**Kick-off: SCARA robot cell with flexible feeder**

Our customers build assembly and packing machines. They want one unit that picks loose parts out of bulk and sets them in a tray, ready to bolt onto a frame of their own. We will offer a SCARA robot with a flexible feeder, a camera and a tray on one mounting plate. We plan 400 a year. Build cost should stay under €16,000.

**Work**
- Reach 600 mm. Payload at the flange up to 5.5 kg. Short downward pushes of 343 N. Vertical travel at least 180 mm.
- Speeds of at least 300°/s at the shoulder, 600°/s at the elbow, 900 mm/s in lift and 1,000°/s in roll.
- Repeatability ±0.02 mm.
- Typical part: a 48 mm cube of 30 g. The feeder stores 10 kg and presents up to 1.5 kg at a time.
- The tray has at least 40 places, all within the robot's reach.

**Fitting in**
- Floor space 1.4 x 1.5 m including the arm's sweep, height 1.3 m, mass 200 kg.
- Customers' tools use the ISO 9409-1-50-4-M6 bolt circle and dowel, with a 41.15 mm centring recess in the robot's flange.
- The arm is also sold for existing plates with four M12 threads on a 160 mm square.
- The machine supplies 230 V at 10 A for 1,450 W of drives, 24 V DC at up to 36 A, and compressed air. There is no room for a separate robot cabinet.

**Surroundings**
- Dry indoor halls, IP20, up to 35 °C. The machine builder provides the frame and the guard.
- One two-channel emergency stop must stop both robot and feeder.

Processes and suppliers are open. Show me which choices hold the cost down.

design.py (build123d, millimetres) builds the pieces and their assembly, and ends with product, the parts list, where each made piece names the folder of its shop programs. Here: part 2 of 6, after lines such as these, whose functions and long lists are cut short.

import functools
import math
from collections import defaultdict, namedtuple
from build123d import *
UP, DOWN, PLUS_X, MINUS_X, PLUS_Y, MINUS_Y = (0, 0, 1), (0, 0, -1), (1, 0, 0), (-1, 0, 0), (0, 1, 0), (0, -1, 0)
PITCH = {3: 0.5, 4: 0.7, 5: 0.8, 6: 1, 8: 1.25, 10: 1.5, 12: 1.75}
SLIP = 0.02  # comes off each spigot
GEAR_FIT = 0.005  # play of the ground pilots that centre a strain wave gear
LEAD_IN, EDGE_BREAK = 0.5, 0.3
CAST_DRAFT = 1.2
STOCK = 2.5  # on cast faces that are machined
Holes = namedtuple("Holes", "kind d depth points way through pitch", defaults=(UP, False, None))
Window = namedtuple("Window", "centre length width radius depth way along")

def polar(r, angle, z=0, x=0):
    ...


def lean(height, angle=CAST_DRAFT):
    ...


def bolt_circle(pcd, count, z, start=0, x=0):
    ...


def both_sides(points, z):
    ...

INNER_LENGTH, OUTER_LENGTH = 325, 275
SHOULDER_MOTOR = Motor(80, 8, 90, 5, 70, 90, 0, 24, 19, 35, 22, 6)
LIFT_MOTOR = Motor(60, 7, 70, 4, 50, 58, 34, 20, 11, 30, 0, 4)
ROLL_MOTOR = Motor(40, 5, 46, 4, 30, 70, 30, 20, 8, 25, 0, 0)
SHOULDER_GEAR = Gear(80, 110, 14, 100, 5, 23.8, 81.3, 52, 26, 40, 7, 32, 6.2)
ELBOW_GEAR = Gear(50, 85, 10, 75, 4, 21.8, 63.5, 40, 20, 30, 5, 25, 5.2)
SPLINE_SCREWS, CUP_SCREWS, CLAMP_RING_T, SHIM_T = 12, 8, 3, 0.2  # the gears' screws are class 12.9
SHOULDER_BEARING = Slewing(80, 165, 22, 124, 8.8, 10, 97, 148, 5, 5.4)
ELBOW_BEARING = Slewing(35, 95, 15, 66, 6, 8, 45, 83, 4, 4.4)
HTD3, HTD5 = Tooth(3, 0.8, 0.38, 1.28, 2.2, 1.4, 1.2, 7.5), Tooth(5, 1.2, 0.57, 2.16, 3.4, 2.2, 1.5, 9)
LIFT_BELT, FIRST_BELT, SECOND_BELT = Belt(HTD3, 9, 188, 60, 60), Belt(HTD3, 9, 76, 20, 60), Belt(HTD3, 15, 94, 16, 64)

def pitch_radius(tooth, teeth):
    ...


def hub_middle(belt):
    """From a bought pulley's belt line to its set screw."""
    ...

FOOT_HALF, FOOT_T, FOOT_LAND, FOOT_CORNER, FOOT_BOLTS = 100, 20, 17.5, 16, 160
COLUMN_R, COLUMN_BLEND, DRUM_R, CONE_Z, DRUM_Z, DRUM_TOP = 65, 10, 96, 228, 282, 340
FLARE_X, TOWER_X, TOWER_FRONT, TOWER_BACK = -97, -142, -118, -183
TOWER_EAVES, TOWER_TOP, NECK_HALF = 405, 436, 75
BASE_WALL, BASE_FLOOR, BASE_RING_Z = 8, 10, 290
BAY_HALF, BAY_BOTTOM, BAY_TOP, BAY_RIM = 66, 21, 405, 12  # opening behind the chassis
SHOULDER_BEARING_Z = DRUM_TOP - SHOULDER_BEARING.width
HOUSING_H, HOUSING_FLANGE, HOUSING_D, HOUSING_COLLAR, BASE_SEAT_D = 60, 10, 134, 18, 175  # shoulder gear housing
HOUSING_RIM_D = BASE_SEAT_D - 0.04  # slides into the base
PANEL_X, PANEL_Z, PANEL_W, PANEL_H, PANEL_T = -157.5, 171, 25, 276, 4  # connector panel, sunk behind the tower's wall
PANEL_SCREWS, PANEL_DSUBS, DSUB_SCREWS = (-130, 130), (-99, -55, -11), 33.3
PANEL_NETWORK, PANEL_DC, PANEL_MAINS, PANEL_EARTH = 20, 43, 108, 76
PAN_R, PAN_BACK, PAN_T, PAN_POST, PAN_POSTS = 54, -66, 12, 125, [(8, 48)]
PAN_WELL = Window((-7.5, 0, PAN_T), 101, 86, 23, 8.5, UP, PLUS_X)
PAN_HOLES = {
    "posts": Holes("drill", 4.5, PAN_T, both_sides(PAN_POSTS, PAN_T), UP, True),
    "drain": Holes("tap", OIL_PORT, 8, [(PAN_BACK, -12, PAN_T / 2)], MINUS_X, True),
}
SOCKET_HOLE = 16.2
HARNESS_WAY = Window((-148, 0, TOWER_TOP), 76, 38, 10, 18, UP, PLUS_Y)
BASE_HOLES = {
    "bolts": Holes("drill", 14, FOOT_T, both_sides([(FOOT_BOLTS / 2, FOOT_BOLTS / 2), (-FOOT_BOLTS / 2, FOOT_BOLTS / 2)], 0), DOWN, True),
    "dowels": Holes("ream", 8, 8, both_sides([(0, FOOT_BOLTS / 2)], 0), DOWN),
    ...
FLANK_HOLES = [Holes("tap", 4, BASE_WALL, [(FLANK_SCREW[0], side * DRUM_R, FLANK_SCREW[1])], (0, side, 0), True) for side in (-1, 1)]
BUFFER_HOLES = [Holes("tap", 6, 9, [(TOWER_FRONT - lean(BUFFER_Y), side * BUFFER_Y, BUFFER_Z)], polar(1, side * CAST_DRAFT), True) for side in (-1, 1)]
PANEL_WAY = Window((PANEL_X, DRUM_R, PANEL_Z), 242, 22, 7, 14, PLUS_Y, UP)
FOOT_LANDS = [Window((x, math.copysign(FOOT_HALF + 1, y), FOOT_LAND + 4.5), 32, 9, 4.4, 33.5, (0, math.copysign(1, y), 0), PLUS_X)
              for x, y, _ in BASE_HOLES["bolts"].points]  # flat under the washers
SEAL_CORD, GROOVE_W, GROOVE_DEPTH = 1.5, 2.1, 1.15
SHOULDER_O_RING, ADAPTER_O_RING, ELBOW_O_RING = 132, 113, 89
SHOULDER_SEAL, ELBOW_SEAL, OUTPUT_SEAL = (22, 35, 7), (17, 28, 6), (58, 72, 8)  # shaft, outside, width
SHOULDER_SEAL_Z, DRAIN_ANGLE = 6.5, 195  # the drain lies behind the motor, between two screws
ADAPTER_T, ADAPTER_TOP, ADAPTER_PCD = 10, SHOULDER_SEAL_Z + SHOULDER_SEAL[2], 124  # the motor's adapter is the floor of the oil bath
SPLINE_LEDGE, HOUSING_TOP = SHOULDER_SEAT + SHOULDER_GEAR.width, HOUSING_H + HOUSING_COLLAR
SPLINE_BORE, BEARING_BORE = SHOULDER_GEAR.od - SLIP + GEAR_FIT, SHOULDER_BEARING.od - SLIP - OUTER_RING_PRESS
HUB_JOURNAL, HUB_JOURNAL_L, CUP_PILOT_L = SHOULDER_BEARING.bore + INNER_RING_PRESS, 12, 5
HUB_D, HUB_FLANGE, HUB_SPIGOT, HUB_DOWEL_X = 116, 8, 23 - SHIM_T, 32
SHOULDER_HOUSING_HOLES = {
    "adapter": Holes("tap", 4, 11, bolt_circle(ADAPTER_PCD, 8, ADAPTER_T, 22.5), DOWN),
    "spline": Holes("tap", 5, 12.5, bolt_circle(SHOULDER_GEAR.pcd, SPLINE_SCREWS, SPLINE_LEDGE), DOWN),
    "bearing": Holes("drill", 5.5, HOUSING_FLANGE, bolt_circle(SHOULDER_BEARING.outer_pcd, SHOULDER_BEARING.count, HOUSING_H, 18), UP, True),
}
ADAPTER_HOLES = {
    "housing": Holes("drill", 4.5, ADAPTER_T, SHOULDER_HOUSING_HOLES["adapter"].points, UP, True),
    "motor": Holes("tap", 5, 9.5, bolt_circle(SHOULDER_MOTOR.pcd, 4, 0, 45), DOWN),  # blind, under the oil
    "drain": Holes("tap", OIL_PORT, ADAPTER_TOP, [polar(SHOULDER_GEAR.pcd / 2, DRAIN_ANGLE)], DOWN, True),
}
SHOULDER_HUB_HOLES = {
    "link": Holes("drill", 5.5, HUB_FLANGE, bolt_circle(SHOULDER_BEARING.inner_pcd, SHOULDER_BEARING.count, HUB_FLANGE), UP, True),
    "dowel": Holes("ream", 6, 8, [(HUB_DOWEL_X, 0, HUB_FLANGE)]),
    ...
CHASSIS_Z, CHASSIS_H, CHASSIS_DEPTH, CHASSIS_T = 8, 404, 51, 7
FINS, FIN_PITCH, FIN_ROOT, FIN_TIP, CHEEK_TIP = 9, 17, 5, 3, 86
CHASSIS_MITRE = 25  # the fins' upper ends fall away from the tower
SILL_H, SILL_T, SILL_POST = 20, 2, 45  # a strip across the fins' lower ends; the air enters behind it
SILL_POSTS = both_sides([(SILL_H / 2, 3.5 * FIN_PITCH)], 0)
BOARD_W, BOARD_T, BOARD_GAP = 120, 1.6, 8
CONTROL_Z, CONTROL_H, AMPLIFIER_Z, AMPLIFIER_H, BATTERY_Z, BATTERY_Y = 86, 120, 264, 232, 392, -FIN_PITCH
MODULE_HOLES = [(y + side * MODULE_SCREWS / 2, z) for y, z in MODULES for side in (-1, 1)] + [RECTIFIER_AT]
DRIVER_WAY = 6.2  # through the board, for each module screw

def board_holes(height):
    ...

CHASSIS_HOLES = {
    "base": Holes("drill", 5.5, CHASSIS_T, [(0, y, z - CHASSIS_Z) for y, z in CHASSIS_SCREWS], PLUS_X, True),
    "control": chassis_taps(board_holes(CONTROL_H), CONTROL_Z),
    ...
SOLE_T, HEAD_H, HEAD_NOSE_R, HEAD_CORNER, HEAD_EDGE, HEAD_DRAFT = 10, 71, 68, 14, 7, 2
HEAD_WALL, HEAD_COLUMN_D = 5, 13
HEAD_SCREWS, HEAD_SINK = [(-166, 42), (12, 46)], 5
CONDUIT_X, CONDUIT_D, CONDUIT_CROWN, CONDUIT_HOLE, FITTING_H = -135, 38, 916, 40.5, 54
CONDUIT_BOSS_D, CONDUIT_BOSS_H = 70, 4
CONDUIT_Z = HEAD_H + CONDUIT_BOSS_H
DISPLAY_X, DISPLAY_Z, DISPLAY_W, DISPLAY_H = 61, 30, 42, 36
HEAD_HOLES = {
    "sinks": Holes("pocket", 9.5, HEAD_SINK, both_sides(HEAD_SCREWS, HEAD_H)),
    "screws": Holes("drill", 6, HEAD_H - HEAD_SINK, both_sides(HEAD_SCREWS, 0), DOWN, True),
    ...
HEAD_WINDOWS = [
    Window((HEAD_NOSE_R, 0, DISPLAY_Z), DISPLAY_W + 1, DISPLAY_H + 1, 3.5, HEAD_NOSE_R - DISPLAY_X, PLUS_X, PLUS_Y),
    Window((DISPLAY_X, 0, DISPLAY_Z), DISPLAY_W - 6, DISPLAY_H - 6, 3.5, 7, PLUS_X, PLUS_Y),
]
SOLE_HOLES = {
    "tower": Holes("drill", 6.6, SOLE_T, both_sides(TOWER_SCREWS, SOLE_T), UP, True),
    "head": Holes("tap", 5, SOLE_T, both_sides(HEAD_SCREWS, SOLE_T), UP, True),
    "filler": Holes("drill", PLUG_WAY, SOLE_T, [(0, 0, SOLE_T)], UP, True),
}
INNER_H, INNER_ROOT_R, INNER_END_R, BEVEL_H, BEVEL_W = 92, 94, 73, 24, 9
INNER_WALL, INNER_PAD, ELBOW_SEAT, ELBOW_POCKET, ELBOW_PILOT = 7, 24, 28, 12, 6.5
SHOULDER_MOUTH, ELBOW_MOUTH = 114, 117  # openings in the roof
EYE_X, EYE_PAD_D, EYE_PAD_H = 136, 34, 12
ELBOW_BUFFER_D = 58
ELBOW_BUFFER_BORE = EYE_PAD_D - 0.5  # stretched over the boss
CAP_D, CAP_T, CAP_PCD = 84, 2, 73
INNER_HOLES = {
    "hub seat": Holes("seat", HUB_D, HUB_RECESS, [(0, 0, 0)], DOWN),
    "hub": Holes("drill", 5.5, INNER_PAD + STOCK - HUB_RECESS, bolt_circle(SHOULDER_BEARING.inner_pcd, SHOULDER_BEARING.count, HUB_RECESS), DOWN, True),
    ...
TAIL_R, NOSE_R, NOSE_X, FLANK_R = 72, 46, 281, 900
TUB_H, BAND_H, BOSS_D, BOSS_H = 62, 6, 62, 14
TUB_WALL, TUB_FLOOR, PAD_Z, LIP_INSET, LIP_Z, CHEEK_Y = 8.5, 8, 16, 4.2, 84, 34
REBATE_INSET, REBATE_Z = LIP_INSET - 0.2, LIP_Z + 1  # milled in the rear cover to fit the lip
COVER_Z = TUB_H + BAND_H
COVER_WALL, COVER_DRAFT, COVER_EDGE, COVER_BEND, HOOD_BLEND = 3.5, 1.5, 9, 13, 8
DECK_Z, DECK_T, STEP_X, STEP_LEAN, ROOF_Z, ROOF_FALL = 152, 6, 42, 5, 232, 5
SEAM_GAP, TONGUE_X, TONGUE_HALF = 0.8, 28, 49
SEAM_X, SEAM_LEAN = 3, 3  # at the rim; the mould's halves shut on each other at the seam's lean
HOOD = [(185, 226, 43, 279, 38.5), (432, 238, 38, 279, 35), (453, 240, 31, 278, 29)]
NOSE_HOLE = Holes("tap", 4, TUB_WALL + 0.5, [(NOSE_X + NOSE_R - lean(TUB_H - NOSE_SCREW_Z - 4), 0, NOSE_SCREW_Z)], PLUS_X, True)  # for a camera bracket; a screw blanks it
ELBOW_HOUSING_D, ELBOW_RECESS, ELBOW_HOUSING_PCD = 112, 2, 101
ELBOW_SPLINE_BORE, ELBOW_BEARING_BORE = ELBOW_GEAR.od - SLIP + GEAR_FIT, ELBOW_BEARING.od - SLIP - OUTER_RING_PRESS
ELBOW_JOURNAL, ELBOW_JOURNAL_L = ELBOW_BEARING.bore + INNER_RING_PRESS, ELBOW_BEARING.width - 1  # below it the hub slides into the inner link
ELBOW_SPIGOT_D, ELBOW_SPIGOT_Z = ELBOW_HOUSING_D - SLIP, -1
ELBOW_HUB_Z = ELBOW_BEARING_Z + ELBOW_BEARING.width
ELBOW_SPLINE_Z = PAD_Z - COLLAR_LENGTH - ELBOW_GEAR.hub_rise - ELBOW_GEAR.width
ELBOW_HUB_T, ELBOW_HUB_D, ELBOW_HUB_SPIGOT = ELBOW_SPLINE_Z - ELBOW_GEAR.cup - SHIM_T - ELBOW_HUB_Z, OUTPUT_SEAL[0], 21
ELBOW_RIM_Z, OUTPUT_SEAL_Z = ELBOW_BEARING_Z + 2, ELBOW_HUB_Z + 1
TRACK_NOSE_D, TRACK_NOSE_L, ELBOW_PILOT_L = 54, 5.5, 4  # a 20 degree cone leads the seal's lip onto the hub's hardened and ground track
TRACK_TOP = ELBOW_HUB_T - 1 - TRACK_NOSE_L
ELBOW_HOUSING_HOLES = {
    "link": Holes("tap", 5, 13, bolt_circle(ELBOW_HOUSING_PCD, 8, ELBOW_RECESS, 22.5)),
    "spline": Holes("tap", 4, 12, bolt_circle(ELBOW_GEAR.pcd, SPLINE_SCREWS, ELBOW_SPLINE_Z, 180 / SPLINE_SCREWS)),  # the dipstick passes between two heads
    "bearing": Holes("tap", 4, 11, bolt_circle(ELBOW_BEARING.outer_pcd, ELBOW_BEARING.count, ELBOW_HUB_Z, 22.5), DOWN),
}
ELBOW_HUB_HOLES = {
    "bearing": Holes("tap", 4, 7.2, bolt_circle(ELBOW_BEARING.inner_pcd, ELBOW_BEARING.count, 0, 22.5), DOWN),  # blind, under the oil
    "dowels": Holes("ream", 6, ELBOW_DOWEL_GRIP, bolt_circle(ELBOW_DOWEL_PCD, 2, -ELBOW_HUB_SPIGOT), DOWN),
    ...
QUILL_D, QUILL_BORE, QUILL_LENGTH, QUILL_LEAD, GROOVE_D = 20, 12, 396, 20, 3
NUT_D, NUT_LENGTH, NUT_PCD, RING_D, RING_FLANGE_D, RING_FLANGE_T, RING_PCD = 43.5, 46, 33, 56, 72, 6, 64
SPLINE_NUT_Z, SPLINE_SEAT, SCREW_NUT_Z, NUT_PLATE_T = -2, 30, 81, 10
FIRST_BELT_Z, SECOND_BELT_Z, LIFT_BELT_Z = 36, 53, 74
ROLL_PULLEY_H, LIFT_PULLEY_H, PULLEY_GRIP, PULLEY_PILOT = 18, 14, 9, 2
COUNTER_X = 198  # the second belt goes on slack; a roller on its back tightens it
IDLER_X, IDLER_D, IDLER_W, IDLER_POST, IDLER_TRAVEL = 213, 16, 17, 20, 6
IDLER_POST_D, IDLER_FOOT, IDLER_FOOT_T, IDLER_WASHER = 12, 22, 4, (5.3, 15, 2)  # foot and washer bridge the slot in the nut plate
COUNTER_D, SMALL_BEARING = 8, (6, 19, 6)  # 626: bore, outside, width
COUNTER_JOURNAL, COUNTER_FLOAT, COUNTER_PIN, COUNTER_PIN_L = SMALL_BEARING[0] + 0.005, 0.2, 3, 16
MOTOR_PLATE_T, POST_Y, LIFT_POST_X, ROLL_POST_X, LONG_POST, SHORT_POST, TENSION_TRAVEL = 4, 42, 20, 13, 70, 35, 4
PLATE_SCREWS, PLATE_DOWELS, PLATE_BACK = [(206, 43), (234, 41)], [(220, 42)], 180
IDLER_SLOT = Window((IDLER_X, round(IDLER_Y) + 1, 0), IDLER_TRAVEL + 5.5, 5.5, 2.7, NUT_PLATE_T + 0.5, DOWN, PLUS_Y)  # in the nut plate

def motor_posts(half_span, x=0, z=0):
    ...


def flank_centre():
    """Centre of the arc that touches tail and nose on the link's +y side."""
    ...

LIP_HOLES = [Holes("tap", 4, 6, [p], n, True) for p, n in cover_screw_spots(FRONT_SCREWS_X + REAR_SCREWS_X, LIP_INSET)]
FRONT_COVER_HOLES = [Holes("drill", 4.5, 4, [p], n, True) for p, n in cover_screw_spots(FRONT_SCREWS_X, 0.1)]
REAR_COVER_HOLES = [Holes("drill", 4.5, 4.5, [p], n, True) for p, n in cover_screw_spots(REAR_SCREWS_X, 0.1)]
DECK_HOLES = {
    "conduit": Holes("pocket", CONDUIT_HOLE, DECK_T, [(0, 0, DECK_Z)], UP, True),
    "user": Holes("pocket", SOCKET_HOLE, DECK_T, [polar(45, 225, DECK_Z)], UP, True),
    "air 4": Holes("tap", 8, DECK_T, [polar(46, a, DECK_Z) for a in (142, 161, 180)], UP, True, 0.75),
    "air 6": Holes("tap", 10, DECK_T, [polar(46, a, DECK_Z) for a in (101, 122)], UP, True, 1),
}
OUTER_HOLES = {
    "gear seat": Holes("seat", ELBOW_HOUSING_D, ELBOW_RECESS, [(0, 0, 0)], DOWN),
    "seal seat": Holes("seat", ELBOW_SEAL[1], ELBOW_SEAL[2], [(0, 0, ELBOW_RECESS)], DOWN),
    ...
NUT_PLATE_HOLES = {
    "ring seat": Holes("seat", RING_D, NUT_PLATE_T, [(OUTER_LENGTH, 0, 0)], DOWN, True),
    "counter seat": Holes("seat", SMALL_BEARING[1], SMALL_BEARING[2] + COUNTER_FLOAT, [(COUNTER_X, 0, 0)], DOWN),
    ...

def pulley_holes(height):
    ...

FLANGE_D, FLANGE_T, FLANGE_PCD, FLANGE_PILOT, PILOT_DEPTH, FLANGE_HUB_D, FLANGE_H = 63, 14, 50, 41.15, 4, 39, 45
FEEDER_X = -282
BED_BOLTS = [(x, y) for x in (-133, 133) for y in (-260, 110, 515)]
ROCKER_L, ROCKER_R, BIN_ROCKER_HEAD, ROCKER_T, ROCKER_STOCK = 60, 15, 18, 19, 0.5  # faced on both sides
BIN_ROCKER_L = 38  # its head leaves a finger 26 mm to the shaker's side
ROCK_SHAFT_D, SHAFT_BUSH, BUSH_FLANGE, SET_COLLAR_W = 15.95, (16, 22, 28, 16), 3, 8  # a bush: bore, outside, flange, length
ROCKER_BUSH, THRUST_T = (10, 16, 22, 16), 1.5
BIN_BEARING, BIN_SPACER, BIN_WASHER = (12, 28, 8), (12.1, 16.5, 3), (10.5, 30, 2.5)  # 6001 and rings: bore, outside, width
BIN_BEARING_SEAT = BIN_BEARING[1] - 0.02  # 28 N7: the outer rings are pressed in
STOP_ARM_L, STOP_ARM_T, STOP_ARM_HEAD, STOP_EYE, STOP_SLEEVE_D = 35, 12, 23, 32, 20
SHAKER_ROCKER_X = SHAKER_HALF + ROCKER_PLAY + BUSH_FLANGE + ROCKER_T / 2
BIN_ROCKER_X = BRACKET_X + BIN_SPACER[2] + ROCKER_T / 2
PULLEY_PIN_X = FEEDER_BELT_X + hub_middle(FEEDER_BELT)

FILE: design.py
ROCKER_BUSH_SEAT = Holes("seat", ROCKER_BUSH[1], ROCKER_T, [(ROCKER_L, 0, ROCKER_T / 2)], UP, True)
BIN_ROCKER_HOLES = {
    "upper seat": Holes("seat", BIN_BEARING_SEAT, BIN_BEARING[2], [(BIN_ROCKER_L, 0, ROCKER_T / 2)]),
    "shoulder": Holes("pocket", BIN_BEARING[1] - 4, BIN_SPACER[2], [(BIN_ROCKER_L, 0, BIN_SPACER[2] / 2)], UP, True),
    "lower seat": Holes("seat", BIN_BEARING_SEAT, BIN_BEARING[2], [(BIN_ROCKER_L, 0, -ROCKER_T / 2)], DOWN),
}
STOP_ARM_HOLES = [Holes("seat", SHAFT_BUSH[0], STOP_ARM_T, [(0, 0, STOP_ARM_T / 2)], UP, True),
                  Holes("drill", 5, 2 * ROCKER_R + 3, [(0, ROCKER_R + 1.5, 0)], PLUS_Y, True)]
SHAKER_SHAFT_HOLES = Holes("drill", 5, 16, [(0, 8, x) for x in (-SHAKER_ROCKER_X, PULLEY_PIN_X, SHAKER_ROCKER_X)], PLUS_Y, True)
BIN_SHAFT_HOLES = Holes("drill", 5, 16, [(0, 8, x) for x in (BIN_ROCKER_X, PULLEY_PIN_X)], PLUS_Y, True)

# ---- Camera post: 40 x 40 section with 8 mm slots; origin under its middle
POST_AT, POST_TOP, SECTION, SLOT_W, SLOT_LIP, SLOT_ROOM, SLOT_DEPTH = (-312, -620), 1110, 40, 8.2, 4, 20, 12
STAND_W, STAND_FRONT, STAND_BACK, STAND_T = 330, -60, 182, 8
STAND_BOLTS = [(-135, -38), (135, -38), (0, 168)]
BRACE_T, BRACE_RUN, BRACE_GRIP = 20, 120, 6
BRACE_SLOT_W, BRACE_SLOT_LIP, BRACE_SLOT_ROOM, BRACE_SLOT_DEPTH = 5, 1.5, 9, 3.5
BOOM_Z, BOOM_L, STRAP_H, STRAP_T = 1090, 360, 34, 4
CAMERA_Y, CAMERA_W, CAMERA_H, CAMERA_SCREWS = 405, 29, 44, 20
BOOM_NUTS_Y = (335, 365)
LEAD_X, CLIPS_Z, GLAND_AT = 11, (300, 620, 940), (45, 45)  # the camera's lead lies in a slot and leaves through the table
BRACE_Z = STAND_T + BRACE_RUN
BRACE_L = BRACE_RUN * math.sqrt(2)
BRACE_ANGLES = (0, 180, 90)
STAND_HOLES = {
    "post": Holes("sink", 6.6, STAND_T, [(0, 0, 0)], DOWN, True),
    "braces": Holes("tap", 6, STAND_T, [polar(SECTION / 2 + BRACE_RUN, a, STAND_T) for a in BRACE_ANGLES], UP, True),
}
POST_HOLES = {
    "foot": Holes("tap", 6, 20, [(0, 0, 0)], DOWN),
    "straps": Holes("drill", 6.6, SECTION - 2 * SLOT_DEPTH, [(0, SLOT_DEPTH - SECTION / 2, z - STAND_T) for z in (BRACE_Z, BOOM_Z)], MINUS_Y, True),
}
BOOM_HOLES = Holes("tap", 6, 20, [(0, 0, 0)], DOWN)


def brace_holes(end):
    """A sunk screw hole square to the mitre at that end."""
    way = Vector(-end, 0, 1).normalized()
    seat = Vector(end * BRACE_L / 2, 0, 0) + way * BRACE_GRIP
    return [Holes("pocket", 11, 15, [tuple(seat + way * 15)], tuple(way)), Holes("drill", 6.6, BRACE_GRIP, [tuple(seat)], tuple(way), True)]


# ---- Tray, pedestal and workpieces
# At its place the arm reaches all of the tray's cells; the nearest lies just outside the dead circle.
TRAY_AT, TRAY_TOP, TRAY_H, TRAY_T, CELLS, CELL_PITCH, DIVIDER_T = (115, -338), 215, 44, 6, 7, 58, 3
TRAY_INSIDE = CELLS * CELL_PITCH - DIVIDER_T
TRAY_Z = TRAY_TOP - TRAY_H
PEDESTAL_W, PEDESTAL_BOLTS, CUBE = 152, [(-45, 0), (45, 0)], 48
KEY_WAY_D = 15  # through the tray's floor, for each bolt and its key
TRAY_CUBES = [(-2, -3), (0, -2), (2, -1), (2, 0), (1, 0), (1, 3), (3, 3)]  # column and row from the middle
PLATE_CUBES = [(5, -220, 20), (-75, -140, 50), (85, -120, 10), (15, -95, 70), (-35, -20, 5), (70, -10, 35)]  # x, y, turn
BIN_CUBES = [(x, 200, layer) for layer in (0, 1) for x in (-78, -26, 26, 78)]

# ---- Table plate that all is bolted to, with the robot facing -y; the frame under it is left out
TABLE_HALF, TABLE_FRONT, TABLE_BACK = 620, -720, 620
TABLE_T = 15
TABLE_HOLES = {
    "robot": Holes("tap", 12, TABLE_T, [(x, y, TABLE_T) for x, y, _ in BASE_HOLES["bolts"].points], UP, True),
    "fixtures": Holes("tap", 8, TABLE_T, [(x + bolt[0], y + bolt[1], TABLE_T) for (x, y), bolts in (
        ((FEEDER_X, 0), BED_BOLTS), (POST_AT, STAND_BOLTS), (TRAY_AT, PEDESTAL_BOLTS)) for bolt in bolts], UP, True),
    "gland": Holes("tap", 12, TABLE_T, [(POST_AT[0] + GLAND_AT[0], POST_AT[1] + GLAND_AT[1], TABLE_T)], UP, True, 1.5),
    "drains": Holes("drill", 10, TABLE_T, [(x, y, TABLE_T) for x, y, _ in BASE_HOLES["drains"].points], UP, True),  # under those of the base
}


# ======== Features that many pieces share
ON_FLOOR = (Align.CENTER, Align.CENTER, Align.MIN)


def disc(d, z0, z1, x=0, y=0, mode=Mode.ADD):
    with Locations((x, y, z0)):
        Cylinder(d / 2, z1 - z0, align=ON_FLOOR, mode=mode)


def boss(d, z0, z1, x=0, y=0, mode=Mode.ADD):
    """A cast boss, d across at its top."""
    with Locations((x, y, z0)):
        Cone(d / 2 + lean(z1 - z0, 3), d / 2, z1 - z0, align=ON_FLOOR, mode=mode)


def block(x0, x1, y0, y1, z0, z1, mode=Mode.ADD):
    with Locations((x0, y0, z0)):
        Box(x1 - x0, y1 - y0, z1 - z0, align=Align.MIN, mode=mode)


def hexagon(across, z0, z1, mode=Mode.ADD):
    with BuildSketch(Plane.XY.offset(z0)) as sketch:
        RegularPolygon(across / 2, 6, major_radius=False)
    extrude(sketch.sketch, z1 - z0, mode=mode)


def outline(corners, plane=Plane.XY):
    """A polygon; a third number rounds its corner."""
    points = [c[:2] for c in corners]
    if sum(a[0] * b[1] - a[1] * b[0] for a, b in zip(points, points[1:] + points[:1])) < 0:
        points.reverse()
    with BuildSketch(plane) as sketch:
        Polygon(*points, align=None)
        for radius in sorted({c[2] for c in corners if len(c) == 3}):
            round_ones = [c[:2] for c in corners if c[2:] == (radius,)]
            fillet([v for v in sketch.vertices() if any(math.dist((v.X, v.Y), p) < 1e-4 for p in round_ones)], radius)
    return sketch.sketch


def mirrored(half):
    """The corners of an outline that is symmetric about its first axis."""
    return half + [(c[0], -c[1], *c[2:]) for c in reversed(half) if c[1]]


def plate(x0, x1, y0, y1, t, r=0):
    extrude(outline([(x, y, r) if r else (x, y) for x, y in ((x0, y0), (x1, y0), (x1, y1), (x0, y1))]), t)


def turned(profile, mode=Mode.ADD):
    """Revolves (diameter, z) corners about z."""
    revolve(outline([(d / 2, z) for d, z in profile], Plane.XZ), Axis.Z, mode=mode)


def broken(profile):
    """A turned profile with a 45 degree lead-in at each corner that has a third number."""
    out = []
    for k, (d, z, *size) in enumerate(profile):
        if not size:
            out.append((d, z))
        for other in (profile[k - 1], profile[(k + 1) % len(profile)]) if size else ():
            step = Vector((other[0] - d) / 2, other[1] - z).normalized() * size[0]
            out.append((d + 2 * step.X, z + step.Y))
    return out


def stadium(x0, r0, x1, r1, z=0):
    """Two circles on the x axis and the tangents between them."""
    angle = math.degrees(math.acos((r0 - r1) / (x1 - x0)))
    a, b, c, d = polar(r0, -angle, 0, x0), polar(r1, -angle, 0, x1), polar(r1, angle, 0, x1), polar(r0, angle, 0, x0)
    with BuildSketch(Plane.XY.offset(z)) as sketch:
        with BuildLine():
            Line(a, b)
            ThreePointArc(b, (x1 + r1, 0), c)
            Line(c, d)
            ThreePointArc(d, (x0 - r0, 0), a)
        make_face()
    return sketch.sketch


def folded(line, t, r, plane):
    """Section of a bent sheet that lies to the left of the line, with inside radius r."""
    points = [Vector(p) for p in line]
    ways = [(b - a).normalized() for a, b in zip(points, points[1:])]
    right, left = [], []
    for point, before, after in zip(points, ways[:1] + ways, ways + ways[-1:]):
        normal = Vector(-before.Y - after.Y, before.X + after.X)
        far, turn = point + normal * (t / (1 + before.dot(after))), before.cross(after).Z
        radii = [(), ()] if abs(turn) < 1e-6 else [(r + t,), (r,)] if turn > 0 else [(r,), (r + t,)]
        right.append((point.X, point.Y, *radii[0]))
        left.append((far.X, far.Y, *radii[1]))
    return outline(right + left[::-1], plane)


def thread_pitch(holes):
    return holes.pitch or PITCH[holes.d]


def pilot_hole(holes):
    """Diameter and depth of the drill that opens a hole."""
    if holes.kind == "tap":
        return round(holes.d - thread_pitch(holes) + 0.01, 1), holes.depth + 2.5 * thread_pitch(holes)
    return (holes.d - 0.2, holes.depth + 1) if holes.kind == "ream" else (holes.d, holes.depth)


def sink_diameter(holes):
    return round(2.24 * math.floor(holes.d), 1)  # ISO 10642 head


def cut_holes(*sets):
    for holes in sets:
        d, depth = holes.d, holes.depth
        wall = [(d, 0), (d, -depth)]
        if holes.kind == "seat":
            wall[:1] = [(d + 2 * LEAD_IN, 0), (d, -LEAD_IN)]
        if holes.kind == "sink":
            wall[:1] = [(sink_diameter(holes), 0), (d, (d - sink_diameter(holes)) / 2)]
        tip = 0
        if holes.kind in ("drill", "tap", "ream") and not holes.through:
            pilot, reach = pilot_hole(holes)
            wall += [(pilot, -depth), (pilot, -reach)] if reach > depth else []
            tip = lean(pilot / 2, 20)
        with BuildPart(mode=Mode.PRIVATE) as cutter:
            turned([(0, 0), *wall, (0, wall[-1][1] - tip)])
        with Locations(*[Plane(p, z_dir=holes.way) for p in holes.points]):
            add(cutter.part, clean=holes is sets[-1], mode=Mode.SUBTRACT)


def window_outline(window):
    with BuildSketch(Plane(window.centre, window.along, window.way)) as sketch:
        RectangleRounded(window.length, window.width, window.radius)
    return sketch.sketch


def cut_windows(*windows):
    for window in windows:
        extrude(window_outline(window), -window.depth, mode=Mode.SUBTRACT)


def pierce(d, points):
    with Locations(*[p[:2] for p in points]):
        Hole(d / 2)


# ======== Base
def column(profile, back):
    """Round in front, with flat flanks that run back to x = back; the profile is (radius, z), and a third number rounds its corner."""
    other_side = [(-r, *rest) for r, *rest in profile]
    revolve(outline([(0, profile[0][1]), *other_side, (0, profile[-1][1])], Plane.YZ), Axis.Z, 180)
    extrude(outline(profile + other_side[::-1], Plane.YZ), back)


def drafted_sideways(corners, mode):
    """A side view drawn on the base's parting plane, with draft toward both flanks."""
    extrude(outline(corners, Plane.XZ), FOOT_HALF + 1, both=True, taper=CAST_DRAFT, mode=mode)


@functools.cache
def base_skin():
    """The base as cast, with stock under the foot, behind the tower and on its top."""
    spare = STOCK + lean(FOOT_HALF)
    back, top, nose = TOWER_BACK - spare, TOWER_TOP + spare, FOOT_HALF + lean(FOOT_HALF)
    with BuildPart() as skin:
        extrude(outline(mirrored([(nose, 0), (FOOT_HALF, FOOT_HALF, FOOT_CORNER), (back - 1, FOOT_HALF)]), Plane.XY.offset(-10)), 40)
        drafted_sideways([(back - 9, -20), (nose + 9, -20), (nose + 9, FOOT_T), (back - 9, FOOT_T)], Mode.INTERSECT)
        root = [(COLUMN_R + 2 * COLUMN_BLEND, 0), (COLUMN_R + 2 * COLUMN_BLEND, FOOT_LAND), (COLUMN_R, FOOT_LAND, COLUMN_BLEND)]
        column([*root, (COLUMN_R, CONE_Z), (DRUM_R, DRUM_Z), (DRUM_R, DRUM_TOP + 1)], TOWER_X)
        extrude(outline(mirrored([(FLARE_X, COLUMN_R), (TOWER_X, DRUM_R), (back - 1, DRUM_R)])), top + 1)
        drafted_sideways([(back, -spare), (nose + 9, -spare), (nose + 9, DRUM_TOP), (TOWER_FRONT, DRUM_TOP), (TOWER_FRONT, top), (back, top)], Mode.INTERSECT)
        for side in (1, -1):  # the tower's eaves slope in to the connector housing
            eaves = [(side * DRUM_R, TOWER_EAVES), (side * (2 * NECK_HALF - DRUM_R), 2 * TOWER_TOP - TOWER_EAVES), (side * FOOT_HALF, top + 30)]
            extrude(outline(eaves, Plane.YZ), back - 1, mode=Mode.SUBTRACT)
        cut_windows(*FOOT_LANDS)
    return skin.part


@functools.cache
def base_room():
    """What the core leaves free: motor well, electronics bay and harness shaft"""
    well, drum, back = COLUMN_R - BASE_WALL, DRUM_R - BASE_WALL, TOWER_BACK + BAY_RIM
    ceiling, front = DRUM_TOP - BASE_WALL - 2, TOWER_FRONT - BASE_WALL - 2
    with BuildPart() as room:
        extrude(outline(mirrored([(FLARE_X - 2, well), (TOWER_X - 2, drum), (back, drum)]), Plane.XY.offset(BASE_FLOOR)), TOWER_TOP)
        gable = [(drum + 1, 0), (drum + 1, TOWER_EAVES - 5), (NECK_HALF, TOWER_TOP - 15)]
        extrude(outline(gable + [(-y, z) for y, z in reversed(gable)], Plane.YZ), TOWER_BACK, mode=Mode.INTERSECT)
        block(front, 0, -DRUM_R, DRUM_R, ceiling, TOWER_TOP, Mode.SUBTRACT)
        column([(well, BASE_FLOOR), (well, CONE_Z + 2), (drum, DRUM_Z + 2), (drum, ceiling)], TOWER_X - 2)
        disc(2 * drum + 6, BASE_RING_Z, DRUM_TOP, mode=Mode.SUBTRACT)  # ring that carries the bearing
        disc(HOUSING_D + 2 - 2 * STOCK, BASE_RING_Z, DRUM_TOP)
        disc(BASE_SEAT_D - 2 * STOCK, SHOULDER_BEARING_Z - HOUSING_FLANGE + STOCK, DRUM_TOP + 1)
        bay = [(y, z, 8) for y, z in ((-BAY_HALF, BAY_BOTTOM), (BAY_HALF, BAY_BOTTOM), (BAY_HALF, BAY_TOP), (-BAY_HALF, BAY_TOP))]
        extrude(outline(bay, Plane.YZ.offset(back)), -BAY_RIM - 6)
    return room.part


def make_base():
    with BuildPart() as base:
        add(base_skin())
        add(base_room(), mode=Mode.SUBTRACT)
        block(TOWER_BACK, 2 * FOOT_HALF, -2 * FOOT_HALF, 2 * FOOT_HALF, 0, TOWER_TOP, Mode.INTERSECT)
        cut_holes(*BASE_HOLES.values(), *BUFFER_HOLES, *FLANK_HOLES)
        cut_windows(HARNESS_WAY, PANEL_WAY)
    return base.part


# Turned profiles run from the bottom of the bore out, up the outside and back down the bore.
SHOULDER_HOUSING = broken([
    (SPLINE_BORE, ADAPTER_T, LEAD_IN), (HOUSING_D, ADAPTER_T, LEAD_IN), (HOUSING_D, HOUSING_H - HOUSING_FLANGE),
    (HOUSING_RIM_D, HOUSING_H - HOUSING_FLANGE, 1), (HOUSING_RIM_D, HOUSING_TOP, LEAD_IN), (BEARING_BORE, HOUSING_TOP, 1), (BEARING_BORE, HOUSING_H),
    (SHOULDER_BEARING.track + 3, HOUSING_H), (SHOULDER_BEARING.track + 3, HOUSING_H - 1.5), (85, HOUSING_H - 1.5, 1), (85, SPLINE_LEDGE),
    (SPLINE_BORE, SPLINE_LEDGE)])
ADAPTER_SPIGOT_D = SHOULDER_GEAR.od - 2 * SLIP
SHOULDER_ADAPTER = broken([
    (SHOULDER_MOTOR.pilot, 0, LEAD_IN), (HOUSING_D, 0, 1), (HOUSING_D, ADAPTER_T, LEAD_IN), (ADAPTER_SPIGOT_D, ADAPTER_T),
    (ADAPTER_SPIGOT_D, ADAPTER_TOP, LEAD_IN), (SHOULDER_SEAL[1], ADAPTER_TOP, LEAD_IN), (SHOULDER_SEAL[1], SHOULDER_SEAL_Z),
    (27, SHOULDER_SEAL_Z), (27, 3.5), (SHOULDER_MOTOR.pilot, 3.5)])
SHOULDER_HUB = broken([
    (0, -HUB_SPIGOT - CUP_PILOT_L), (SHOULDER_GEAR.bore - GEAR_FIT, -HUB_SPIGOT - CUP_PILOT_L, LEAD_IN), (SHOULDER_GEAR.bore - GEAR_FIT, -HUB_SPIGOT),
    (SHOULDER_GEAR.boss, -HUB_SPIGOT), (SHOULDER_GEAR.boss, -HUB_JOURNAL_L), (HUB_JOURNAL, -HUB_JOURNAL_L, 1), (HUB_JOURNAL, 0),
    (HUB_D - SLIP, 0, LEAD_IN), (HUB_D - SLIP, HUB_FLANGE, LEAD_IN), (0, HUB_FLANGE)])
ELBOW_HOUSING = broken([
    (ELBOW_BEARING_BORE, ELBOW_RIM_Z, LEAD_IN), (ELBOW_HOUSING_D + 2, ELBOW_RIM_Z, LEAD_IN), (ELBOW_HOUSING_D + 2, ELBOW_SPIGOT_Z),
    (ELBOW_SPIGOT_D, ELBOW_SPIGOT_Z), (ELBOW_SPIGOT_D, ELBOW_RECESS, 0.3), (ELBOW_SPLINE_BORE, ELBOW_RECESS, LEAD_IN),
    (ELBOW_SPLINE_BORE, ELBOW_SPLINE_Z), (66, ELBOW_SPLINE_Z), (66, OUTPUT_SEAL_Z + OUTPUT_SEAL[2]), (OUTPUT_SEAL[1], OUTPUT_SEAL_Z + OUTPUT_SEAL[2]),
    (OUTPUT_SEAL[1], ELBOW_HUB_Z, LEAD_IN), (ELBOW_BEARING_BORE, ELBOW_HUB_Z)])
ELBOW_HUB = broken([
    (0, -ELBOW_HUB_SPIGOT), (ELBOW_BEARING.bore - GEAR_FIT, -ELBOW_HUB_SPIGOT, 1), (ELBOW_BEARING.bore - GEAR_FIT, -ELBOW_JOURNAL_L),
    (ELBOW_JOURNAL, -ELBOW_JOURNAL_L), (ELBOW_JOURNAL, 0), (ELBOW_HUB_D, 0, LEAD_IN),
    (ELBOW_HUB_D, TRACK_TOP), (TRACK_NOSE_D, ELBOW_HUB_T - 1), (ELBOW_GEAR.boss, ELBOW_HUB_T - 1), (ELBOW_GEAR.boss, ELBOW_HUB_T),
    (ELBOW_GEAR.bore - GEAR_FIT, ELBOW_HUB_T), (ELBOW_GEAR.bore - GEAR_FIT, ELBOW_HUB_T + ELBOW_PILOT_L, LEAD_IN), (0, ELBOW_HUB_T + ELBOW_PILOT_L)])


def o_ring_groove(bore, z):
    middle = bore + SEAL_CORD
    turned([(middle - GROOVE_W, z), (middle - GROOVE_W, z - GROOVE_DEPTH), (middle + GROOVE_W, z - GROOVE_DEPTH), (middle + GROOVE_W, z)], Mode.SUBTRACT)


def make_shoulder_housing():
    with BuildPart() as housing:
        turned(SHOULDER_HOUSING)
        o_ring_groove(SHOULDER_O_RING, HOUSING_H)
        cut_holes(*SHOULDER_HOUSING_HOLES.values())
    return housing.part


def make_shoulder_adapter():
    """Carries motor, seal and wave generator, which go into the meshed gear last."""
    with BuildPart() as adapter:
        turned(SHOULDER_ADAPTER)
        o_ring_groove(ADAPTER_O_RING, ADAPTER_T)
        cut_holes(*ADAPTER_HOLES.values())
    return adapter.part


def make_drip_pan():
    with BuildPart() as pan:
        with BuildSketch() as plan:
            with BuildLine():
                ThreePointArc((0, -PAN_R), (PAN_R, 0), (0, PAN_R))
                Polyline((0, PAN_R), (PAN_BACK, PAN_R), (PAN_BACK, -PAN_R), (0, -PAN_R))
            make_face()
            fillet(plan.vertices().group_by(Axis.X)[0], 20)
        extrude(amount=PAN_T)
        cut_windows(PAN_WELL)
        cut_holes(*PAN_HOLES.values())
    return pan.part


def make_shoulder_hub():
    with BuildPart() as hub:
        turned(SHOULDER_HUB)
        cut_holes(*SHOULDER_HUB_HOLES.values())
    return hub.part


def clamp_ring(gear, t=CLAMP_RING_T):
    """Covers the flexspline's boss: a ring that spreads the screws' load, or the friction shim that carries the torque."""
    with BuildPart() as ring:
        disc(gear.boss, 0, t)
        Hole(gear.bore / 2 + 0.15)
        pierce(gear.screw + 0.5, bolt_circle(gear.boss_pcd, CUP_SCREWS, 0))
    return ring.part


def make_shoulder_clamp_ring():
    return clamp_ring(SHOULDER_GEAR)


def make_elbow_clamp_ring():
    return clamp_ring(ELBOW_GEAR)


def chassis_section():
    half = [(0, DRUM_R), (-18, DRUM_R, 6), (-CHASSIS_DEPTH, CHEEK_TIP, 1), (-CHASSIS_DEPTH, CHEEK_TIP - 4, 1), (-18, DRUM_R - 5, 3), (-CHASSIS_T, DRUM_R - 5, 1)]
    for k in range(FINS // 2, -1, -1):
        y = k * FIN_PITCH
        half += [(-CHASSIS_T, y + FIN_ROOT / 2, 1), (-CHASSIS_DEPTH, y + FIN_TIP / 2, 1)]
        half += [(-CHASSIS_DEPTH, y - FIN_TIP / 2, 1), (-CHASSIS_T, y - FIN_ROOT / 2, 1)] if k else []
    return outline(mirrored(half))


def make_chassis():
    with BuildPart() as chassis:
        extrude(chassis_section(), CHASSIS_H + 1)
        split(bisect_by=Plane.XY.offset(CHASSIS_H).rotated((0, -CHASSIS_MITRE, 0)), keep=Keep.BOTTOM)
        cut_holes(*CHASSIS_HOLES.values())
    return chassis.part


def make_chassis_sill():
    with BuildPart() as sill:
        plate(0, SILL_H, -CHEEK_TIP, CHEEK_TIP, SILL_T, 2)
        pierce(3.4, SILL_POSTS)
    return sill.part


def circuit_board(height, ways=()):
    with BuildPart() as board:
        plate(-BOARD_W / 2, BOARD_W / 2, -height / 2, height / 2, BOARD_T)
        pierce(3.2, board_holes(height))
        if ways:
            pierce(DRIVER_WAY, ways)
    return board.part


def make_control_board():
    return circuit_board(CONTROL_H)


def make_amplifier_board():
    return circuit_board(AMPLIFIER_H, MODULE_HOLES)


PANEL_HOLES = {
    "sockets": Holes("tap", 3, PANEL_T, [(0, y + end * DSUB_SCREWS / 2, PANEL_T) for y in PANEL_DSUBS for end in (-1, 1)], UP, True),
    "earth": Holes("tap", 4, PANEL_T, [(0, PANEL_EARTH, PANEL_T)], UP, True),
    "base": Holes("tap", 4, PANEL_T, [(0, y, PANEL_T) for y in PANEL_SCREWS], UP, True),
}


def make_connector_panel():
    with BuildPart() as panel:
        plate(-PANEL_W / 2, PANEL_W / 2, -PANEL_H / 2, PANEL_H / 2, PANEL_T, 4)
        pierce(SOCKET_HOLE, [(0, y) for y in (PANEL_NETWORK, PANEL_DC, PANEL_MAINS)])
        cut_windows(*[Window((0, y, PANEL_T), 26, 10, 2, PANEL_T, UP, PLUS_Y) for y in PANEL_DSUBS])  # D-sub shell size A
        cut_holes(*PANEL_HOLES.values())
    return panel.part

def head_plan(inset, z):
    """Outline of the connector housing: a round nose on the shoulder axis, widening to the tower."""
    flare = math.atan2(NECK_HALF - HEAD_NOSE_R, -TOWER_BACK)
    r, back = HEAD_NOSE_R - inset, TOWER_BACK + inset
    x, y = r * math.sin(flare), r * math.cos(flare)
    half = y + (x - back) * math.tan(flare)
    with BuildSketch(Plane.XY.offset(z)) as plan:
        with BuildLine():
            ThreePointArc((x, -y), (r, 0), (x, y))
            Polyline((x, y), (back, half), (back, -half), (x, -y))
        make_face()
        fillet(plan.vertices().group_by(Axis.X)[0], HEAD_CORNER - inset)
    return plan.sketch


@functools.cache
def head_skin():
    with BuildPart() as skin:
        extrude(head_plan(0, -STOCK), HEAD_H + STOCK, taper=HEAD_DRAFT)
        fillet(skin.edges().group_by(Axis.Z)[-1], HEAD_EDGE)
        boss(CONDUIT_BOSS_D, HEAD_H, CONDUIT_Z, CONDUIT_X)
    return skin.part


@functools.cache
def head_room():
    with BuildPart() as room:
        extrude(head_plan(HEAD_WALL, -STOCK), HEAD_H + STOCK - HEAD_WALL, taper=HEAD_DRAFT)
        fillet(room.edges().group_by(Axis.Z)[-1], 3)
        block(DISPLAY_X - HEAD_WALL, HEAD_NOSE_R, -HEAD_NOSE_R, HEAD_NOSE_R, -STOCK, HEAD_H, Mode.SUBTRACT)  # flat behind the display
        for x, y, _ in both_sides(HEAD_SCREWS, 0):
            disc(HEAD_COLUMN_D, -STOCK, HEAD_H, x, y, Mode.SUBTRACT)
    return room.part


def make_connector_housing():
    with BuildPart() as housing:
        add(head_skin())
        add(head_room(), mode=Mode.SUBTRACT)
        split(bisect_by=Plane.XY)
        cut_holes(*HEAD_HOLES.values())
        cut_windows(*HEAD_WINDOWS)
    return housing.part


def make_housing_sole():
    with BuildPart() as sole:
        extrude(head_plan(1, 0), SOLE_T)
        cut_windows(HARNESS_WAY._replace(centre=(HARNESS_WAY.centre[0], 0, SOLE_T), length=64))
        cut_holes(*SOLE_HOLES.values())
    return sole.part


# ======== Inner link
def inner_plan(inset, z):
    return stadium(0, INNER_ROOT_R - inset, INNER_LENGTH, INNER_END_R - inset, z)


@functools.cache
def inner_skin():
    crease = INNER_H - BEVEL_H
    with BuildPart() as skin:
        extrude(inner_plan(0, 0), crease, taper=CAST_DRAFT)
        extrude(skin.faces().sort_by(Axis.Z)[-1], BEVEL_H, taper=math.degrees(math.atan2(BEVEL_W - 1, BEVEL_H)))
        fillet(skin.edges().group_by(Axis.Z)[-1], 3)
        boss(EYE_PAD_D, INNER_H, INNER_H + EYE_PAD_H + STOCK, EYE_X)
    return skin.part


@functools.cache
def inner_room():
    """The cored box section with its two floor bosses"""
    with BuildPart() as room:
        extrude(inner_plan(INNER_WALL, INNER_WALL), INNER_H - BEVEL_H - INNER_WALL, taper=CAST_DRAFT)
        extrude(room.faces().sort_by(Axis.Z)[-1], BEVEL_H - INNER_WALL, taper=math.degrees(math.atan2(BEVEL_W + 1, BEVEL_H)))
        fillet(room.edges().group_by(Axis.Z)[0] + room.edges().group_by(Axis.Z)[-1], 4)
        boss(HUB_D + 12, 0, INNER_PAD + STOCK, mode=Mode.SUBTRACT)
        boss(CAP_D + 4, 0, INNER_PAD, INNER_LENGTH, mode=Mode.SUBTRACT)
        boss(ELBOW_BEARING.track - 4, 0, ELBOW_SEAT + STOCK, INNER_LENGTH, mode=Mode.SUBTRACT)
        disc(SHOULDER_MOUTH, INNER_H - BEVEL_H, INNER_H + 1)
        disc(ELBOW_MOUTH - 2 * STOCK, INNER_H - BEVEL_H, INNER_H + 1, INNER_LENGTH)
    return room.part


def make_inner_link():
    with BuildPart() as link:
        add(inner_skin())
        add(inner_room(), mode=Mode.SUBTRACT)
        cut_holes(*INNER_HOLES.values())
    return link.part


def make_elbow_buffer():
    with BuildPart() as buffer:
        disc(ELBOW_BUFFER_D, 0, EYE_PAD_H)
        Hole(ELBOW_BUFFER_BORE / 2)
    return buffer.part


def make_elbow_screw_ring():
    """Spreads the load of the output screws' heads on the casting."""
    with BuildPart() as ring:
        disc(ELBOW_BEARING.inner_pcd + 12, 0, CLAMP_RING_T)
        Hole(ELBOW_BEARING.inner_pcd / 2 - 6)
        pierce(ELBOW_BEARING.screw + 0.5, bolt_circle(ELBOW_BEARING.inner_pcd, ELBOW_BEARING.count, 0, 22.5))
    return ring.part


def make_elbow_cap():
    with BuildPart() as cap:
        disc(CAP_D, 0, CAP_T)
        pierce(3.4, bolt_circle(CAP_PCD, 4, 0, 45))
    return cap.part


def make_elbow_housing():
    with BuildPart() as housing:
        turned(ELBOW_HOUSING)
        o_ring_groove(ELBOW_O_RING, ELBOW_RECESS)
        cut_holes(*ELBOW_HOUSING_HOLES.values())
    return housing.part


def make_elbow_hub():
    with BuildPart() as hub:
        turned(ELBOW_HUB)
        cut_holes(*ELBOW_HUB_HOLES.values())
    return hub.part


# ======== Outer link and its covers
def outer_plan(inset, z):
    """A round tail and a narrow nose, joined by bowed flanks."""
    centre, r = flank_centre(), FLANK_R - inset
    tail, crown, nose = [centre + (Vector(x, 0) - centre).normalized() * r for x in (0, NOSE_X / 2, NOSE_X)]
    tail2, crown2, nose2 = [Vector(p.X, -p.Y) for p in (tail, crown, nose)]
    with BuildSketch(Plane.XY.offset(z)) as plan:
        with BuildLine():
            ThreePointArc(tail2, crown2, nose2)
            ThreePointArc(nose2, (NOSE_X + NOSE_R - inset, 0), nose)
            ThreePointArc(nose, crown, tail)
            ThreePointArc(tail, (inset - TAIL_R, 0), tail2)
        make_face()
    return plan.sketch


@functools.cache
def tub_skin():
    with BuildPart() as skin:
        loft([outer_plan(BEVEL_W, 0), outer_plan(lean(TUB_H - BEVEL_H), BEVEL_H), outer_plan(0, TUB_H)], ruled=True)
        fillet(skin.edges().group_by(Axis.Z)[0], 3)
        extrude(outer_plan(LIP_INSET - 2.2, TUB_H), LIP_Z + STOCK - TUB_H, taper=CAST_DRAFT)
        with Locations((OUTER_LENGTH, 0, -BOSS_H)):
            Cone(BOSS_D / 2 - 1, BOSS_D / 2, BOSS_H, align=ON_FLOOR)
    return skin.part


@functools.cache
def tub_room():
    """The inside of the tub with its pads, and the cheeks of the nut housing"""
    top = LIP_Z + STOCK + 1
    with BuildPart() as room:
        loft([outer_plan(TUB_WALL + 5.5, TUB_FLOOR), outer_plan(TUB_WALL + 0.5, BEVEL_H), outer_plan(TUB_WALL, top)], ruled=True)
        fillet(room.edges().group_by(Axis.Z)[0], 3)
        block(-TAIL_R, 0, -TAIL_R, TAIL_R, 0, PAD_Z + STOCK, Mode.SUBTRACT)
        disc(2 * TAIL_R - 16, 0, PAD_Z + STOCK, mode=Mode.SUBTRACT)
        for x, y, z in OUTER_HOLES["post lands"].points:
            boss(16, 0, z, x, y, Mode.SUBTRACT)
        boss(32, 0, PAD_Z + STOCK, COUNTER_X, mode=Mode.SUBTRACT)
        block(OUTER_LENGTH - 40, NOSE_X + NOSE_R, -TAIL_R, TAIL_R, 0, SPLINE_SEAT + STOCK, Mode.SUBTRACT)
        for side in (1, -1):
            cheek = [(196, side * TAIL_R), (196, side * CHEEK_Y, 6), (244, side * CHEEK_Y, 6), (244, side * TAIL_R)]
            extrude(outline(cheek), top, mode=Mode.SUBTRACT)
    return room.part


def make_outer_link():
    with BuildPart() as link:
        add(tub_skin())
        add(tub_room(), mode=Mode.SUBTRACT)
        split(bisect_by=Plane.XY.offset(LIP_Z), keep=Keep.BOTTOM)
        extrude(outer_plan(1, TUB_H) - outer_plan(LIP_INSET, TUB_H), LIP_Z, dir=UP, mode=Mode.SUBTRACT)  # the lip is milled to size
        cut_holes(*OUTER_HOLES.values(), *LIP_HOLES, NOSE_HOLE)
    return link.part


@functools.cache
def cover_form(wall=0):
    """Both covers as one solid: deck, step, falling roof and quill hood. With a wall, the room inside them."""
    front, back = NOSE_X + NOSE_R + 5, -TAIL_R - 5
    ridge = STEP_X + STEP_LEAN + wall
    side_view = [(back, 0), (front, 0), (front, ROOF_Z - wall - lean(front - ridge, ROOF_FALL)), (ridge, ROOF_Z - wall, COVER_BEND - wall),
                 (STEP_X + wall, DECK_Z - wall, COVER_BEND + wall), (back, DECK_Z - wall)]
    with BuildPart() as hood:
        loft([stadium(x0, r0 - wall, x1, r1 - wall, min(z, HOOD[-1][0] - wall)) for z, x0, r0, x1, r1 in HOOD], ruled=True)
        fillet(hood.edges().group_by(Axis.Z)[-1], 6 - wall)
    with BuildPart() as form:
        extrude(outer_plan(wall, COVER_Z), ROOF_Z, taper=COVER_DRAFT)
        extrude(outline(side_view, Plane.XZ), 2 * TAIL_R, both=True, mode=Mode.INTERSECT)
        rim = [e for e in form.edges() if e.bounding_box().min.Z > COVER_Z + 1 and e.geom_type != GeomType.LINE]
        fillet(rim, COVER_EDGE - wall)
        add(hood.part)
        hood_sides = [face for face in form.faces() if face.bounding_box().max.Z > ROOF_Z + 1]
        fillet([e for face in hood_sides for e in face.edges() if e.bounding_box().max.Z < ROOF_Z], HOOD_BLEND + wall)
    return form.part


def rear_share(gap):
    """All that lies behind the covers' seam, with the tongue of the deck."""
    with BuildPart() as share:
        seam = [(-2 * TAIL_R, 0), *[(SEAM_X + gap - lean(z - COVER_Z, SEAM_LEAN), z) for z in (0, DECK_Z + 10)], (-2 * TAIL_R, DECK_Z + 10)]
        extrude(outline(seam, Plane.XZ), 2 * TAIL_R, both=True)
        tongue = mirrored([(-10, TONGUE_HALF + gap), (TONGUE_X + gap, TONGUE_HALF + gap, 20 + gap)])
        extrude(outline(tongue, Plane.XY.offset(DECK_Z - 10)), 20)
    return share.part


@functools.cache
def front_cover_moulding():
    with BuildPart() as cover:
        add(cover_form())
        add(cover_form(COVER_WALL), mode=Mode.SUBTRACT)
        add(rear_share(SEAM_GAP), mode=Mode.SUBTRACT)
    return cover.part


def make_front_cover():
    with BuildPart() as cover:
        add(front_cover_moulding())
        cut_holes(*FRONT_COVER_HOLES)
    return cover.part


def rear_cover_room():
    with BuildPart() as room:
        extrude(outer_plan(DECK_T, COVER_Z), DECK_Z - DECK_T - COVER_Z, taper=COVER_DRAFT)
        fillet(room.edges().group_by(Axis.Z)[-1], 5)
    return room.part


def make_rear_cover():
    with BuildPart() as cover:
        add(cover_form())
        add(rear_share(0), mode=Mode.INTERSECT)
        add(rear_cover_room(), mode=Mode.SUBTRACT)
        extrude(outer_plan(REBATE_INSET, COVER_Z), REBATE_Z - COVER_Z, mode=Mode.SUBTRACT)
        cut_holes(*DECK_HOLES.values(), *REAR_COVER_HOLES)
    return cover.part


def make_nut_plate():
    with BuildPart() as nut_plate:
        extrude(outer_plan(LIP_INSET + 2, 0), NUT_PLATE_T)
        split(bisect_by=Plane.YZ.offset(PLATE_BACK))
        fillet(nut_plate.edges().filter_by(Axis.Z).group_by(Axis.X)[0], 6)
        cut_windows(IDLER_SLOT)
        cut_holes(*NUT_PLATE_HOLES.values())
    return nut_plate.part


IDLER_NECK, IDLER_CORNERS = IDLER_POST - IDLER_FOOT_T, round(IDLER_FOOT / math.cos(math.radians(30)) + 0.1, 1)
IDLER_POST_PROFILE = broken([(0, 0), (IDLER_POST_D, 0, LEAD_IN), (IDLER_POST_D, IDLER_NECK, 1), (IDLER_CORNERS, IDLER_NECK), (IDLER_CORNERS, IDLER_POST), (0, IDLER_POST)])
IDLER_THREAD = Holes("tap", 5, IDLER_POST, [(0, 0, IDLER_POST)], UP, True)


def make_idler_post():
    """Turned from hexagon bar, which stays as its foot."""
    with BuildPart() as post:
        turned(IDLER_POST_PROFILE)
        hexagon(IDLER_FOOT, 0, IDLER_POST, Mode.INTERSECT)
        cut_holes(IDLER_THREAD)
    return post.part


def motor_plate_holes(motor):
    return Holes("tap", motor.screw, MOTOR_PLATE_T, bolt_circle(motor.pcd, 4, MOTOR_PLATE_T, 45), UP, True)


def motor_plate(motor, half_span):
    """It slides on its posts to tension the belt."""
    with BuildPart() as carrier:
        plate(-half_span - 11, half_span + 11, -POST_Y - 8, POST_Y + 8, MOTOR_PLATE_T, 5)
        Hole(motor.pilot / 2 + 0.15)
        with BuildSketch():
            with Locations(*motor_posts(half_span)):
                SlotCenterToCenter(TENSION_TRAVEL, 5.5)
        extrude(amount=MOTOR_PLATE_T, mode=Mode.SUBTRACT)
        cut_holes(motor_plate_holes(motor))
    return carrier.part


def make_motor_plate():
    return motor_plate(LIFT_MOTOR, LIFT_POST_X)


def make_roll_motor_plate():
    return motor_plate(ROLL_MOTOR, ROLL_POST_X)


def tip_diameter(tooth, teeth):
    return round(2 * (pitch_radius(tooth, teeth) - tooth.land), 2)


def pulley_blank(teeth, height):
    tips = tip_diameter(HTD3, teeth)
    return broken([(QUILL_D + 2, 0, 0.3), (NUT_D, 0), (NUT_D, -PULLEY_PILOT, 0.3), (tips, -PULLEY_PILOT), (tips, height), (QUILL_D + 2, height, 0.3)])


def cut_teeth(tooth, teeth, z0, z1, phase=0):
    tips = tip_diameter(tooth, teeth) / 2
    gap = outline(mirrored([(tips - tooth.depth, tooth.tip / 2), (tips, tooth.root / 2), (tips + 0.2, tooth.root / 2)]))
    with BuildSketch(Plane.XY.offset(z0)) as gaps:
        with PolarLocations(0, teeth, 180 / teeth + phase):
            add(gap)
    extrude(gaps.sketch, z1 - z0, mode=Mode.SUBTRACT)


def nut_pulley(teeth, height):
    """For an HTD 3M belt; its recess centres it on the ground end of a nut, to which it is screwed."""
    with BuildPart() as pulley:
        turned(pulley_blank(teeth, height))
        cut_teeth(HTD3, teeth, -PULLEY_PILOT, height)
        cut_holes(*pulley_holes(height).values())
    return pulley.part


def make_lift_pulley():
    return nut_pulley(LIFT_BELT.driven, LIFT_PULLEY_H)


def make_roll_pulley():
    return nut_pulley(SECOND_BELT.driven, ROLL_PULLEY_H)


COUNTER_SPAN = LIP_Z - PAD_Z
COUNTERSHAFT = broken([
    (0, -SMALL_BEARING[2]), (COUNTER_JOURNAL, -SMALL_BEARING[2], LEAD_IN), (COUNTER_JOURNAL, 0), (COUNTER_D - SLIP, 0),
    (COUNTER_D - SLIP, COUNTER_SPAN), (COUNTER_JOURNAL, COUNTER_SPAN), (COUNTER_JOURNAL, COUNTER_SPAN + SMALL_BEARING[2], LEAD_IN),
    (0, COUNTER_SPAN + SMALL_BEARING[2])])
COUNTER_HOLES = Holes("drill", COUNTER_PIN, COUNTER_D, [(0, COUNTER_D / 2, z - PAD_Z) for z in (
    FIRST_BELT_Z - hub_middle(FIRST_BELT), SECOND_BELT_Z + hub_middle(SECOND_BELT))], PLUS_Y, True)


def make_countershaft():
    with BuildPart() as shaft:
        turned(COUNTERSHAFT)
        cut_holes(COUNTER_HOLES)
    return shaft.part


# ======== Quill fittings and tool
TOOL_FLANGE = broken([
    (FLANGE_PILOT, 0, LEAD_IN), (FLANGE_D, 0, LEAD_IN), (FLANGE_D, FLANGE_T, 1), (FLANGE_HUB_D + 3, FLANGE_T), (FLANGE_HUB_D, FLANGE_T + 1.5),
    (FLANGE_HUB_D, FLANGE_H, LEAD_IN), (QUILL_D, FLANGE_H, LEAD_IN), (QUILL_D, FLANGE_T), (14, FLANGE_T), (14, PILOT_DEPTH), (FLANGE_PILOT, PILOT_DEPTH)])
